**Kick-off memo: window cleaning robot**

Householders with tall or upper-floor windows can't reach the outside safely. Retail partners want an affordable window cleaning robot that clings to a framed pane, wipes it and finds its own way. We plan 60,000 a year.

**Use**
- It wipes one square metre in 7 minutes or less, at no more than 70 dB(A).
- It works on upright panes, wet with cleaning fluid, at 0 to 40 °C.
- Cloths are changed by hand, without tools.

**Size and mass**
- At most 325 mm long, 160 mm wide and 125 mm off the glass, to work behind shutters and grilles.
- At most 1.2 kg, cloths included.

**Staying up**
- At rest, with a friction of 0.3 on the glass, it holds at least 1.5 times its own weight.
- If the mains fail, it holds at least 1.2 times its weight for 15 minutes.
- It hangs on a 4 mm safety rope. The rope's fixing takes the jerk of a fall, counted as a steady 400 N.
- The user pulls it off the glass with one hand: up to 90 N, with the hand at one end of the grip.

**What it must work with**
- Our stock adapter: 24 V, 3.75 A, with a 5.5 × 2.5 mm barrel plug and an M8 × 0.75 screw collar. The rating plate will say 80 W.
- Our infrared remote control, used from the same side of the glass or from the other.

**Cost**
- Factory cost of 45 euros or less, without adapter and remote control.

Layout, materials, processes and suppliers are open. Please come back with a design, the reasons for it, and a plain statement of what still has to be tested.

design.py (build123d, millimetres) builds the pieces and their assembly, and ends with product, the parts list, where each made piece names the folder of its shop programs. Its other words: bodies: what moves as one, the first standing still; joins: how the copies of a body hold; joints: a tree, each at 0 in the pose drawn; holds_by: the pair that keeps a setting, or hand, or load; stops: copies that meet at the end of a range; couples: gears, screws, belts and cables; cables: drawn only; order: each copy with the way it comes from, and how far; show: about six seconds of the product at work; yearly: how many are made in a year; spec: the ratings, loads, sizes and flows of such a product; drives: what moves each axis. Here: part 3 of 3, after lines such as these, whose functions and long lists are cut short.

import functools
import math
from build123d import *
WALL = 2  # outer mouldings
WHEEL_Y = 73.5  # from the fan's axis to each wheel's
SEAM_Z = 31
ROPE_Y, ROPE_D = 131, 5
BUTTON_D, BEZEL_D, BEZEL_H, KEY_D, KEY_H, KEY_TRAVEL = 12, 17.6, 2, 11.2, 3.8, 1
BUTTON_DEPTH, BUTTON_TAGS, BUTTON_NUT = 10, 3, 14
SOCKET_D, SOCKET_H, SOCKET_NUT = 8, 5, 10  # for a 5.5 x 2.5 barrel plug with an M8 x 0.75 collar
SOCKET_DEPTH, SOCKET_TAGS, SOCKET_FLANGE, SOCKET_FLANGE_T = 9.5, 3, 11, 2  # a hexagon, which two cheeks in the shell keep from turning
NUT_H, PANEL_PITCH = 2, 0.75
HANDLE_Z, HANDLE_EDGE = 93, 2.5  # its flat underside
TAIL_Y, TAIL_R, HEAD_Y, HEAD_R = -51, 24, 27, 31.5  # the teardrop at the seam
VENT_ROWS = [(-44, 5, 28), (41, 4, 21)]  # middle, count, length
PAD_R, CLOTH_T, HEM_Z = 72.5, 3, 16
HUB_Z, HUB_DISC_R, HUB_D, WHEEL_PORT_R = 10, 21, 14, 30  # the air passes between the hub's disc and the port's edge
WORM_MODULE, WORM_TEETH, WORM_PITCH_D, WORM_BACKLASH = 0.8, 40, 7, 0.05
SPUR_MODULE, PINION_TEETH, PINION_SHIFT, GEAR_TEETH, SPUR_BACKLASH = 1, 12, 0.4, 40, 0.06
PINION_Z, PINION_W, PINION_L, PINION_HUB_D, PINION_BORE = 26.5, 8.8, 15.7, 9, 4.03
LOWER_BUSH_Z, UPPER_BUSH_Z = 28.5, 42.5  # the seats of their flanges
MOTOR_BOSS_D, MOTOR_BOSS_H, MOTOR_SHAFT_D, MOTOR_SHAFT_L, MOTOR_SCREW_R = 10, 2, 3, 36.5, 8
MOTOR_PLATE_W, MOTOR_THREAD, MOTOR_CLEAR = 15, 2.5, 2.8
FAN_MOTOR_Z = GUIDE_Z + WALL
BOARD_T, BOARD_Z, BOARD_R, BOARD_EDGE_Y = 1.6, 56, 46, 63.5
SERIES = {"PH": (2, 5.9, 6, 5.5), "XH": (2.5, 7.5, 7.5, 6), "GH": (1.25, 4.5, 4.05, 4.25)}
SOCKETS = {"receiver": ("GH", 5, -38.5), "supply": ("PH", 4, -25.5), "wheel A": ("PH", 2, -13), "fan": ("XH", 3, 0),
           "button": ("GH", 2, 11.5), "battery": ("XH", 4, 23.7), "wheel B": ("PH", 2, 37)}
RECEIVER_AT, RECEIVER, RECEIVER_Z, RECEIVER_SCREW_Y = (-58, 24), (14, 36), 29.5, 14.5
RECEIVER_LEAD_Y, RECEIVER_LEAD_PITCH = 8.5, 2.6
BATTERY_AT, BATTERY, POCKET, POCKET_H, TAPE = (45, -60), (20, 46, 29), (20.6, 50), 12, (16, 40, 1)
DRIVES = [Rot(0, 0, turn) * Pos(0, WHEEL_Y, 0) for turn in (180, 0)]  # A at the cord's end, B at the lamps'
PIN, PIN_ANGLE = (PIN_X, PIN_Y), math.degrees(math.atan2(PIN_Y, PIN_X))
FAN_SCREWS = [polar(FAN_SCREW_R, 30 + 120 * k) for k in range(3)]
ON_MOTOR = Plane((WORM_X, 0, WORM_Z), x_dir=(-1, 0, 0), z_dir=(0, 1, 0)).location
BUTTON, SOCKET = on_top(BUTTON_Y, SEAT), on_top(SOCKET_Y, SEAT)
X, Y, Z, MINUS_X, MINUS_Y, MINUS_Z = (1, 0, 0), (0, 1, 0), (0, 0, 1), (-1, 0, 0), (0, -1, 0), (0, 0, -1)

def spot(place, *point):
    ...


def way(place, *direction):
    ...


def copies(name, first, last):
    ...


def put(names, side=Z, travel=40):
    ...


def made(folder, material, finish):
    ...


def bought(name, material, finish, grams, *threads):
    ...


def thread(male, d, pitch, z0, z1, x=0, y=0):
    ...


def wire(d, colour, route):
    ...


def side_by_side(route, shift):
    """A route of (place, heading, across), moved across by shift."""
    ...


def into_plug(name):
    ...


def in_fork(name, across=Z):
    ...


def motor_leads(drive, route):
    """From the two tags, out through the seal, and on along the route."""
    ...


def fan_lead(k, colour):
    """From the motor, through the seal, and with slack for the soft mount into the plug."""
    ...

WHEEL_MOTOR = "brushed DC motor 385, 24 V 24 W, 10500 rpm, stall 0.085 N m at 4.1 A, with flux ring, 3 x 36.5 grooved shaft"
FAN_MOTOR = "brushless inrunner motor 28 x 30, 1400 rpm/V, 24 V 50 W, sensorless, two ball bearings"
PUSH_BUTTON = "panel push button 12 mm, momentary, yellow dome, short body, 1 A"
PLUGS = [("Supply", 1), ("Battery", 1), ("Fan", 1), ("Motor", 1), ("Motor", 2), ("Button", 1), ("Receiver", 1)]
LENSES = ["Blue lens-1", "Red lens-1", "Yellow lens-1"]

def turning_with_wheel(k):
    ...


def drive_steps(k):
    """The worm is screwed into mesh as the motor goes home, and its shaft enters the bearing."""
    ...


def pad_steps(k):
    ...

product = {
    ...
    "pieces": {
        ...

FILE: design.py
        "Fan lead seal": made("fan_lead_seal", "silicone", "grey rubber"),
        "Inner cover": made("inner_cover", "PC-ABS", "#8a8d91 plastic"),
        "Fan gasket": made("fan_gasket", "foam", "dark grey foam"),
        "Air guide": made("air_guide", "PA6-GF30", "#55585c plastic"),
        "Impeller": made("impeller", "PBT-GF30", "#d8d8d0 plastic"),
        "Impeller hub": made("impeller_hub", "brass C360", "brass"),
        "Impeller shroud": made("impeller_shroud", "PBT-GF30", "#d8d8d0 plastic"),
        "Fan cover": made("fan_cover", "ABS", "#8a8d91 plastic"),
        "Damping pad": made("damping_pad", "silicone", "grey rubber"),
        "Outlet ring": made("outlet_ring", "foam", "dark grey foam"),
        "Port ring": made("port_ring", "foam", "dark grey foam"),
        "Main board": made("main_board", "FR4", "green plastic"),
        "Receiver board": made("receiver_board", "FR4", "green plastic"),
        "Receiver window": made("receiver_window", "PC", "#301820 plastic"),  # passes infrared
        "Battery tape": made("battery_tape", "foam", "white foam"),
        "Wheel motor": bought(WHEEL_MOTOR, "steel", "zinc steel", 72, *[thread(False, MOTOR_THREAD, 0.45, 0, -4, 0, s * MOTOR_SCREW_R) for s in (-1, 1)]),
        "Wheel motor shaft": bought(WHEEL_MOTOR, "steel", "steel", 4.2),
        "Fan motor": bought(FAN_MOTOR, "aluminium", "aluminium", 78, *[thread(False, MOTOR_THREAD, 0.45, 0, -4, x, y) for x, y in FAN_SCREWS]),
        "Fan motor shaft": bought(FAN_MOTOR, "steel", "steel", 2.3),
        "Bush": bought("flanged sintered bush 8 x 12 x 8, flange 16 x 2", "sintered bronze SINT-A50, oil-soaked", "bronze, brass-coloured", 4.48),
        "Bearing outer ring": {"bought": "BEARING 623"},
        "Bearing inner ring": {"bought": "BEARING 623"},
        "Worm clip": {"bought": "DIN6799 1.9"},
        "Pinion pin": bought("hardened dowel pin 4 m6 x 24, steel, ISO 8734", "hardened steel, 60 HRC", "ground steel", 2.36),
        "Battery": bought("lithium polymer pack 4S 14.8 V 700 mAh, with protection and balancing board and thermistor", "lithium polymer", "#2c62b8 plastic", 58),
        "Button bezel": bought(PUSH_BUTTON, "PA6", "black plastic", 2, thread(True, BUTTON_D, PANEL_PITCH, 0, 2 - BUTTON_DEPTH)),
        "Button key": bought(PUSH_BUTTON, "PA6", "#ffe018 plastic", 0.5),
        "Button nut": bought("thin panel nut M12x0.75, hexagon 14, 2 thick, brass", "brass", "nickel", 0.9, thread(False, BUTTON_D, PANEL_PITCH, 0, NUT_H)),
        "Power socket": bought("DC barrel socket 5.5 x 2.5, threaded M8x0.75, hexagon flange 11, 24 V 5 A", "brass", "nickel", 4, thread(True, SOCKET_D, PANEL_PITCH, SOCKET_H, 0.5 - WALL)),
        "Socket nut": bought("thin panel nut M8x0.75, hexagon 10, 2 thick, brass", "brass", "nickel", 0.69, thread(False, SOCKET_D, PANEL_PITCH, 0, NUT_H)),
        **{f"{name} {part}": bought(f"JST {SOCKETS[key][0]} {SOCKETS[key][1]}-way {kind}, {amps}", "PA6", "#f2eee0 plastic", 0.3)
           for name, key, amps in (("Supply", "supply", "4 A on two contacts a pole"), ("Battery", "battery", "3 A"), ("Fan", "fan", "3 A"), ("Motor", "wheel A", "2 A"),
                                   ("Button", "button", "1 A"), ("Receiver", "receiver", "1 A"))
           for part, kind in (("header", "side-entry header"), ("plug", "keyed crimp plug"))},
        "Wheel washer": bought("large or penny washer ISO7093 M3, 9 x 0.8, stainless", "stainless steel 304", "stainless steel", 0.35),
        "Wheel screw": {"bought": "ISO7045 M3x8", "material": "stainless steel 304", "finish": "stainless steel"},  # with a thread-locking patch
        "Motor screw": {"bought": "ISO7045 M2.5x5"},  # with a thread-locking patch
        "Pad washer": bought("large or penny washer DIN9021 M2.5, 8 x 0.8", "steel", "zinc steel", 0.28),
        "Long screw": {"bought": "TAPPING 2.9x13"},
        "Short screw": {"bought": "TAPPING 2.9x9.5"},
        "Small screw": {"bought": "TAPPING 2.2x6.5"},
    },
    "bodies": {
        "wheel A": turning_with_wheel(1),
        "chassis": ["Base-1", "Shell-1", "Neck-1", "Handle bowl-1", "Handle cap-1", "Warning label-1", "Badge-1", *LENSES, "Button bezel-1", "Button nut-1",
                    "Power socket-1", "Socket nut-1", "Chamber gasket-1", "Inner cover-1", "Fan gasket-1", "Air guide-1", "Fan motor-1", "Fan cover-1", "Fan lead seal-1",
                    "Outlet ring-1", "Port ring-1", "Main board-1", "Receiver board-1", "Receiver window-1", "Battery tape-1", "Battery-1",
                    *[f"{name} {part}-{k}" for name, k in PLUGS for part in ("header", "plug")],
                    *[copy for name, count in (("Gear housing", 2), ("Gear cap", 2), ("Bush", 4), ("Pinion pin", 2), ("Bearing outer ring", 2), ("Wheel motor", 2), ("Wheel seal", 2),
                                               ("Lead seal", 2), ("Damping pad", 4), ("Pad washer", 4), ("Motor screw", 7), ("Long screw", 20), ("Short screw", 8), ("Small screw", 13))
                      for copy in copies(name, 1, count)]],
        "wheel B": turning_with_wheel(2),
        **{f"pinion {n}": [f"Pinion-{k}", f"Worm wheel-{k}"] for k, n in enumerate("AB", 1)},
        **{f"worm {n}": [f"Wheel motor shaft-{k}", f"Worm-{k}", f"Bearing inner ring-{k}", f"Worm clip-{k}"] for k, n in enumerate("AB", 1)},
        "impeller": ["Fan motor shaft-1", "Impeller hub-1", "Impeller-1", "Impeller shroud-1"],
        "button": ["Button key-1"],
    },
    "joins": [
        *[join for k in (1, 2) for join in (
            [f"Worm-{k}", f"Wheel motor shaft-{k}", "press"], [f"Worm wheel-{k}", f"Pinion-{k}", "overmould"], [f"Output gear-{k}", f"Output shaft-{k}", "overmould"],
            [f"Pinion pin-{k}", f"Gear housing-{k}", "press"], [f"Bush-{2 * k - 1}", f"Gear housing-{k}", "press"], [f"Bush-{2 * k}", f"Gear cap-{k}", "press"],
            [f"Cloth ring-{k}", f"Cleaning wheel-{k}", "snap"], [f"Wheel seal-{k}", "Base-1", "glue"])],
        # a light press against an anvil under the shaft's bare back end centres the hub; retaining compound in its relief holds it
        ["Impeller hub-1", "Fan motor shaft-1", "press"], ["Impeller-1", "Impeller hub-1", "overmould"], ["Impeller shroud-1", "Impeller-1", "weld"],
        *[[lens, "Shell-1", "press"] for lens in LENSES],  # and secured by a drop of solvent cement
        # self-adhesive films, foams and tape
        ["Warning label-1", "Shell-1", "glue"], ["Badge-1", "Shell-1", "glue"], ["Receiver window-1", "Base-1", "glue"], ["Chamber gasket-1", "Base-1", "glue"],
        ["Fan gasket-1", "Inner cover-1", "glue"], ["Port ring-1", "Inner cover-1", "glue"], ["Outlet ring-1", "Fan cover-1", "glue"],
        ["Battery tape-1", "Base-1", "glue"], ["Battery-1", "Battery tape-1", "glue"],
        *[join for name, k in PLUGS for join in ([f"{name} header-{k}", "Main board-1", "solder"], [f"{name} plug-{k}", f"{name} header-{k}", "press"])],
    ],
    "joints": [
        {"name": "wheel A", "type": "hinge", "on": "wheel A", "moves": "chassis", "at": [0, -WHEEL_Y, LOWER_BUSH_Z], "axis": MINUS_Z},
        {"name": "wheel B", "type": "hinge", "on": "chassis", "moves": "wheel B", "at": [0, WHEEL_Y, LOWER_BUSH_Z], "axis": Z},
        {"name": "fan", "type": "hinge", "on": "chassis", "moves": "impeller", "at": [0, 0, FAN_MOTOR_Z], "axis": MINUS_Z},
        *[{"name": f"worm {n}", "type": "hinge", "on": "chassis", "moves": f"worm {n}", "at": spot(drive * ON_MOTOR, 0, 0, 0), "axis": way(drive, *Y)} for n, drive in zip("AB", DRIVES)],
        *[{"name": f"pinion {n}", "type": "hinge", "on": "chassis", "moves": f"pinion {n}", "at": spot(drive, *PIN, PINION_Z), "axis": Z} for n, drive in zip("AB", DRIVES)],
        {"name": "button", "type": "slide", "on": "chassis", "moves": "button", "at": spot(BUTTON, 0, 0, 0), "axis": way(BUTTON, *MINUS_Z), "range": [0, KEY_TRAVEL], "holds_by": ["Button key-1", "Button bezel-1"]},  # by the button's own spring
    ],
    "stops": [{"joint": "button", "at": KEY_TRAVEL, "between": ["Button key-1", "Button bezel-1"]}],
    "couples": [couple for k, n in enumerate("AB", 1) for couple in (
        {"follows": f"pinion {n}", "drive": f"wheel {n}", "ratio": -GEAR_TEETH / PINION_TEETH, "between": [f"Pinion-{k}", f"Output gear-{k}"]},
        {"follows": f"worm {n}", "drive": f"pinion {n}", "ratio": -WORM_TEETH, "between": [f"Worm-{k}", f"Worm wheel-{k}"]})],
    # The controller holds 2.7 kPa by the pressure sensor: 37 N on each pad. At a friction of 0.3 to 0.5 a pad then slips at 0.93 to 1.4 N m, its felt included.
    # The greased gears pass 57%. At 1.1 N m a pad turns at 66 rpm. At the rated 1.5 N m its motor gives 0.02 N m at 1 A, and 6 W heat the winding; the wheels work in turn.
    # The bridges limit it to 1.4 A, 2.1 N m, and short it when it stands. At the rating the acetal teeth bear 24 MPa (spur) and 17 MPa (worm wheel), the worm's bearing 31 N.
    # The fan makes 2.7 kPa at 5.3 l/s with about 23300 rpm, and takes 45 W, its driver's limit. At a friction of 0.3 the pads grip with 2.1 times the weight.
    # The controller steps with the body near level. The moving pad always turns so that its drag helps to lift the body, on the way down too; the still pad's drive gives the rest.
    "drives": [*[{"joint": f"wheel {n}", "by": [f"Wheel motor-{k}", f"Wheel motor shaft-{k}"], "rated": 1.5, "peak": 2.1, "speed": 365} for k, n in enumerate("AB", 1)],
               {"joint": "fan", "by": ["Fan motor-1", "Fan motor shaft-1"], "rated": 0.015, "peak": 0.019, "speed": 140000}],

    # Rails: 24 V 3.75 A from the adapter, through the socket, the supply leads and a 4 A fuse. 14.8 V from the battery, through its leads, a 3 A fuse and a transistor.
    # A diode from each feeds the motor rail, so the fan runs on when the mains fail. From it come 5 V 0.3 A (buzzer, lamps) and 3.3 V 0.1 A (logic, sensors).
    # The button turns the transistor on and the controller keeps it so; after a long press it lets go, and the unplugged robot takes some 25 microamps from the pack.
    # An LT3652HV charges the pack with 0.3 A to 16.7 V, with pre-charge, timer and the pack's thermistor (third battery lead). It pauses while the wheels run.
    # Wheel motors A and B: a DRV8870 bridge each, 1 A rated, limited to 1.4 A, by their red and black leads. The shunts tell the window's frame.
    # Fan motor: a DRV8316 three-phase bridge (8 A peak), 2.2 A rated and limited to 2.8 A, by its three leads. The controller commutates it from the phase currents.
    # There are no brakes or encoders.
    # The adapter's worst load: fan 1.9 A, one wheel at its limit 1.4 A, the other creeping 0.3 A, logic 0.05 A; 3.65 A in all.
    # Gyroscope, pressure sensor, lamps and one infrared receiver are on the main board; the other receiver and two lamps hang on five thin leads.
    # The button's two leads go to the controller: a press stops the wheels, a long one the fan too, which must never stop by itself on the glass.
    # The leads from the shell lie in loops on the inner cover, long enough for the top to stand 85 over its seat; forks hold them from there on.
    "cables": [
        *[wire(1.4, colour, [(spot(SOCKET, -1, math.copysign(2.5, s), 0.8 + 1.4 * ((s + 1.5) % 2) - SOCKET_DEPTH - SOCKET_TAGS), MINUS_X)] + side_by_side([
            *[((x, y, 56.2), heading, Z) for x, y, heading in ((-14, -105, MINUS_X), (-30, -105, MINUS_X), (-35.5, -99.5, Y), (-30, -94, X), (-15, -94, X), (-9.5, -88.5, Y),
                                                             (-15, -83, MINUS_X), (-18.5, -83, MINUS_X), (-24, -77.5, Y))],
            in_fork("supply loop"), ((-36, -45, 59), (-0.6, 0.8, 0), Z), ((-46, -27, 55.5), (-0.35, 0.9, -0.3), Z), in_fork("supply"),
            ((-45.5, 28, 53.5), (0.4, 0.9, 0.25), (0.2, -0.3, 1)), ((-35, 47.5, 59.5), (0.55, 0.8, 0.15), (0.8, -0.55, 0.3)), into_plug("supply")], 1.6 * s))
          for s, colour in ((-1.5, "red"), (-0.5, "red"), (0.5, "black"), (1.5, "black"))],  # two leads a pole, for the plug's 2 A contacts
        *[wire(1, colour, [(spot(BUTTON, 1, 2.5 * s, 1.5 - BUTTON_DEPTH - BUTTON_TAGS), X)] + side_by_side([
            *[((x, y, 56.2), heading, Z) for x, y, heading in ((14, -89, MINUS_Y), (14, -106, MINUS_Y), (20, -112, X), (26, -106, Y))],
            in_fork("button loop"), ((35, -46, 57), (0.6, 0.8, 0), Z), ((44.5, -24, 53.5), (0.3, 0.9, -0.3), Z), in_fork("button"), ((43.5, 22, 55), (-0.3, 0.85, 0.45), Z),
            ((34, 39, 63.5), (-0.55, 0.8, 0.15), (-0.6, -0.4, 0.7)), ((20, 53, 62.5), (-0.85, 0.5, -0.2), (-0.5, -0.85, 0)), (*into_plug("button")[:2], MINUS_X)], 0.625 * s))
          for s, colour in ((-1, "white"), (1, "black"))],
        *[wire(1.6, colour, side_by_side([((BATTERY_AT[0] + 5, BATTERY_AT[1] + BATTERY[1] / 2, 47), Y, Z), in_fork("battery"), ((44.5, 28, 55.5), (-0.4, 0.85, 0.3), (0.6, 0.05, 0.8)),
                                          ((34, 48, 59), (-0.55, 0.85, 0.1), (0.85, 0.55, 0))], 1.9 * k) + side_by_side([into_plug("battery")], SERIES["XH"][0] * (k - 0.5)))
          for k, colour in enumerate(("red", "white", "black"), -1)],  # plus, thermistor and minus on ways 1 to 3; the fourth stays empty
        *[fan_lead(k, colour) for k, colour in enumerate(("blue", "yellow", "red"), -1)],
        *motor_leads(DRIVES[0], [((-62.5, -31, 34), (0, 0.5, 0.85), (0.4, -0.75, 0.5)), ((-51, -17, 42.5), (0.5, 0.75, 0.45), (0, -0.5, 0.85)), in_fork("wheel A"),
                                 ((-43.5, 20, 49.5), (0.35, 0.9, 0.1), (0.4, -0.2, 0.9)), ((-34, 39, 53.2), (0.55, 0.8, 0.1), (0.8, -0.55, 0)),
                                 ((-22, 52.5, 56), (0.8, 0.55, 0.3), (0.55, -0.8, 0)), into_plug("wheel A")]),
        *motor_leads(DRIVES[1], [((62, 33.5, 34), Z, Y), ((56, 37, 46.5), (-0.5, 0.4, 0.75), (0.5, 0.85, -0.1)), ((45.5, 47, 56.5), (-0.65, 0.65, 0.35), (0.7, 0.7, 0)), into_plug("wheel B")]),
        *[wire(0.9, colour, [((RECEIVER_AT[0] + k * RECEIVER_LEAD_PITCH, RECEIVER_AT[1] + RECEIVER_LEAD_Y, RECEIVER_Z + BOARD_T), Z)]
               + side_by_side([((-51, 41, 50), (0.5, 0.6, 0.6), (1, -0.5, -0.3)), into_plug("receiver")], 1.25 * k))
          for k, colour in enumerate(("red", "black", "yellow", "orange", "green"), -2)],
    ],
    "order": [
        {"put": ["Base-1"]},
        put("Receiver window-1", MINUS_Z, 10),
        *drive_steps(1), *drive_steps(2),
        put("Chamber gasket-1"), put(copies("Lead seal", 1, 2)), put("Inner cover-1"), put(copies("Short screw", 1, 8)),
        put(["Fan gasket-1", "Port ring-1"], Z, 20),
        {"group": "rotor", "steps": [{"put": ["Impeller hub-1"]}, put("Impeller-1", Z, 15), put("Impeller shroud-1", MINUS_Z, 15)]},  # the hub is moulded in
        {"group": "fan", "steps": [{"put": ["Air guide-1"]}, put(["Fan motor-1", "Fan motor shaft-1"], Z, 25), put(copies("Motor screw", 5, 7), MINUS_Z, 20), put("@rotor", MINUS_Z, 15)]},
        put("@fan"), put("Fan lead seal-1"), put("Fan cover-1"), put(copies("Damping pad", 1, 4)), put(copies("Pad washer", 1, 4)), put(copies("Small screw", 1, 4)), put("Outlet ring-1", Z, 30),
        {"group": "board", "steps": [{"put": ["Main board-1"]}, put([f"{name} header-{k}" for name, k in PLUGS], Z, 10)]},
        put("@board"), put(copies("Small screw", 5, 8)), put("Receiver board-1"), put(copies("Small screw", 9, 10)),
        put("Battery tape-1"), put("Battery-1"),
        # the supply's and the button's plugs go in last, with the finished top held over the base
        {"put": [f"{name} plug-{k}" for name, k in PLUGS], "path": [[0, -7, 0], [0, 0, 40]]},
        {"group": "handle", "steps": [{"put": ["Neck-1"]}, put("Handle bowl-1", Z, 10), put(copies("Long screw", 17, 20), Z, 25), put("Handle cap-1", Z, 15),
                                      put(copies("Small screw", 11, 13), MINUS_Z, 35)]},
        {"group": "top", "steps": [{"put": ["Shell-1"]}, put(LENSES, Z, 15), put(["Warning label-1", "Badge-1"], Z, 10),
                                   put(["Button bezel-1", "Button key-1"], way(BUTTON, *Z), 20), put("Button nut-1", way(BUTTON, *MINUS_Z), 45),
                                   put("Power socket-1", MINUS_Z, 45), put("Socket nut-1", way(SOCKET, *Z), 15),
                                   put("@handle", Z, 10), put(copies("Long screw", 13, 16), MINUS_Z, 50)]},
        put("@top", Z, 65), put(copies("Long screw", 7, 12), MINUS_Z, 50),
        put(copies("Wheel seal", 1, 2), MINUS_Z, 20),
        *pad_steps(1), *pad_steps(2),
    ],
    "show": [
        {"move": {"button": KEY_TRAVEL}, "seconds": 0.3},
        {"move": {"button": 0, "fan": 720}, "light": True, "seconds": 0.5},
        {"move": {"wheel A": 15, "wheel B": 270, "fan": 3600}, "seconds": 1.3, "steady": True},
        {"move": {"wheel A": -15, "wheel B": 810, "fan": 9000}, "seconds": 2.6, "steady": True},
        {"move": {"wheel A": 0, "wheel B": 1080, "fan": 11880}, "seconds": 1.3, "steady": True},
    ],
    "spec": {"size": [2 * PAD_R, 2 * (WHEEL_Y + PAD_R), 112], "grams": 1100, "volts": 24, "watts": 80,
             "flows": [{"of": "air", "bar": 0.027, "in": [0, s * (WHEEL_Y + HUB_DISC_R), CLOTH_T + 1], "out": [0, VENT_ROWS[0][0], HANDLE_Z + WALL / 2]} for s in (-1, 1)],
             "loads": [{"joint": "wheel B", "newton_metres": 1.5}, {"on": "Handle bowl-1", "newtons": 90, "way": Z, "at": [0, TAIL_Y, HANDLE_Z]},
                       {"on": "Shell-1", "newtons": 400, "way": MINUS_Y, "at": [0, -ROPE_Y - ROPE_D / 2, SEAM_Z + 4]}]},  # a pad's slip, a pull off the glass, and the jerk of a fall into the rope, given as a steady pull
}
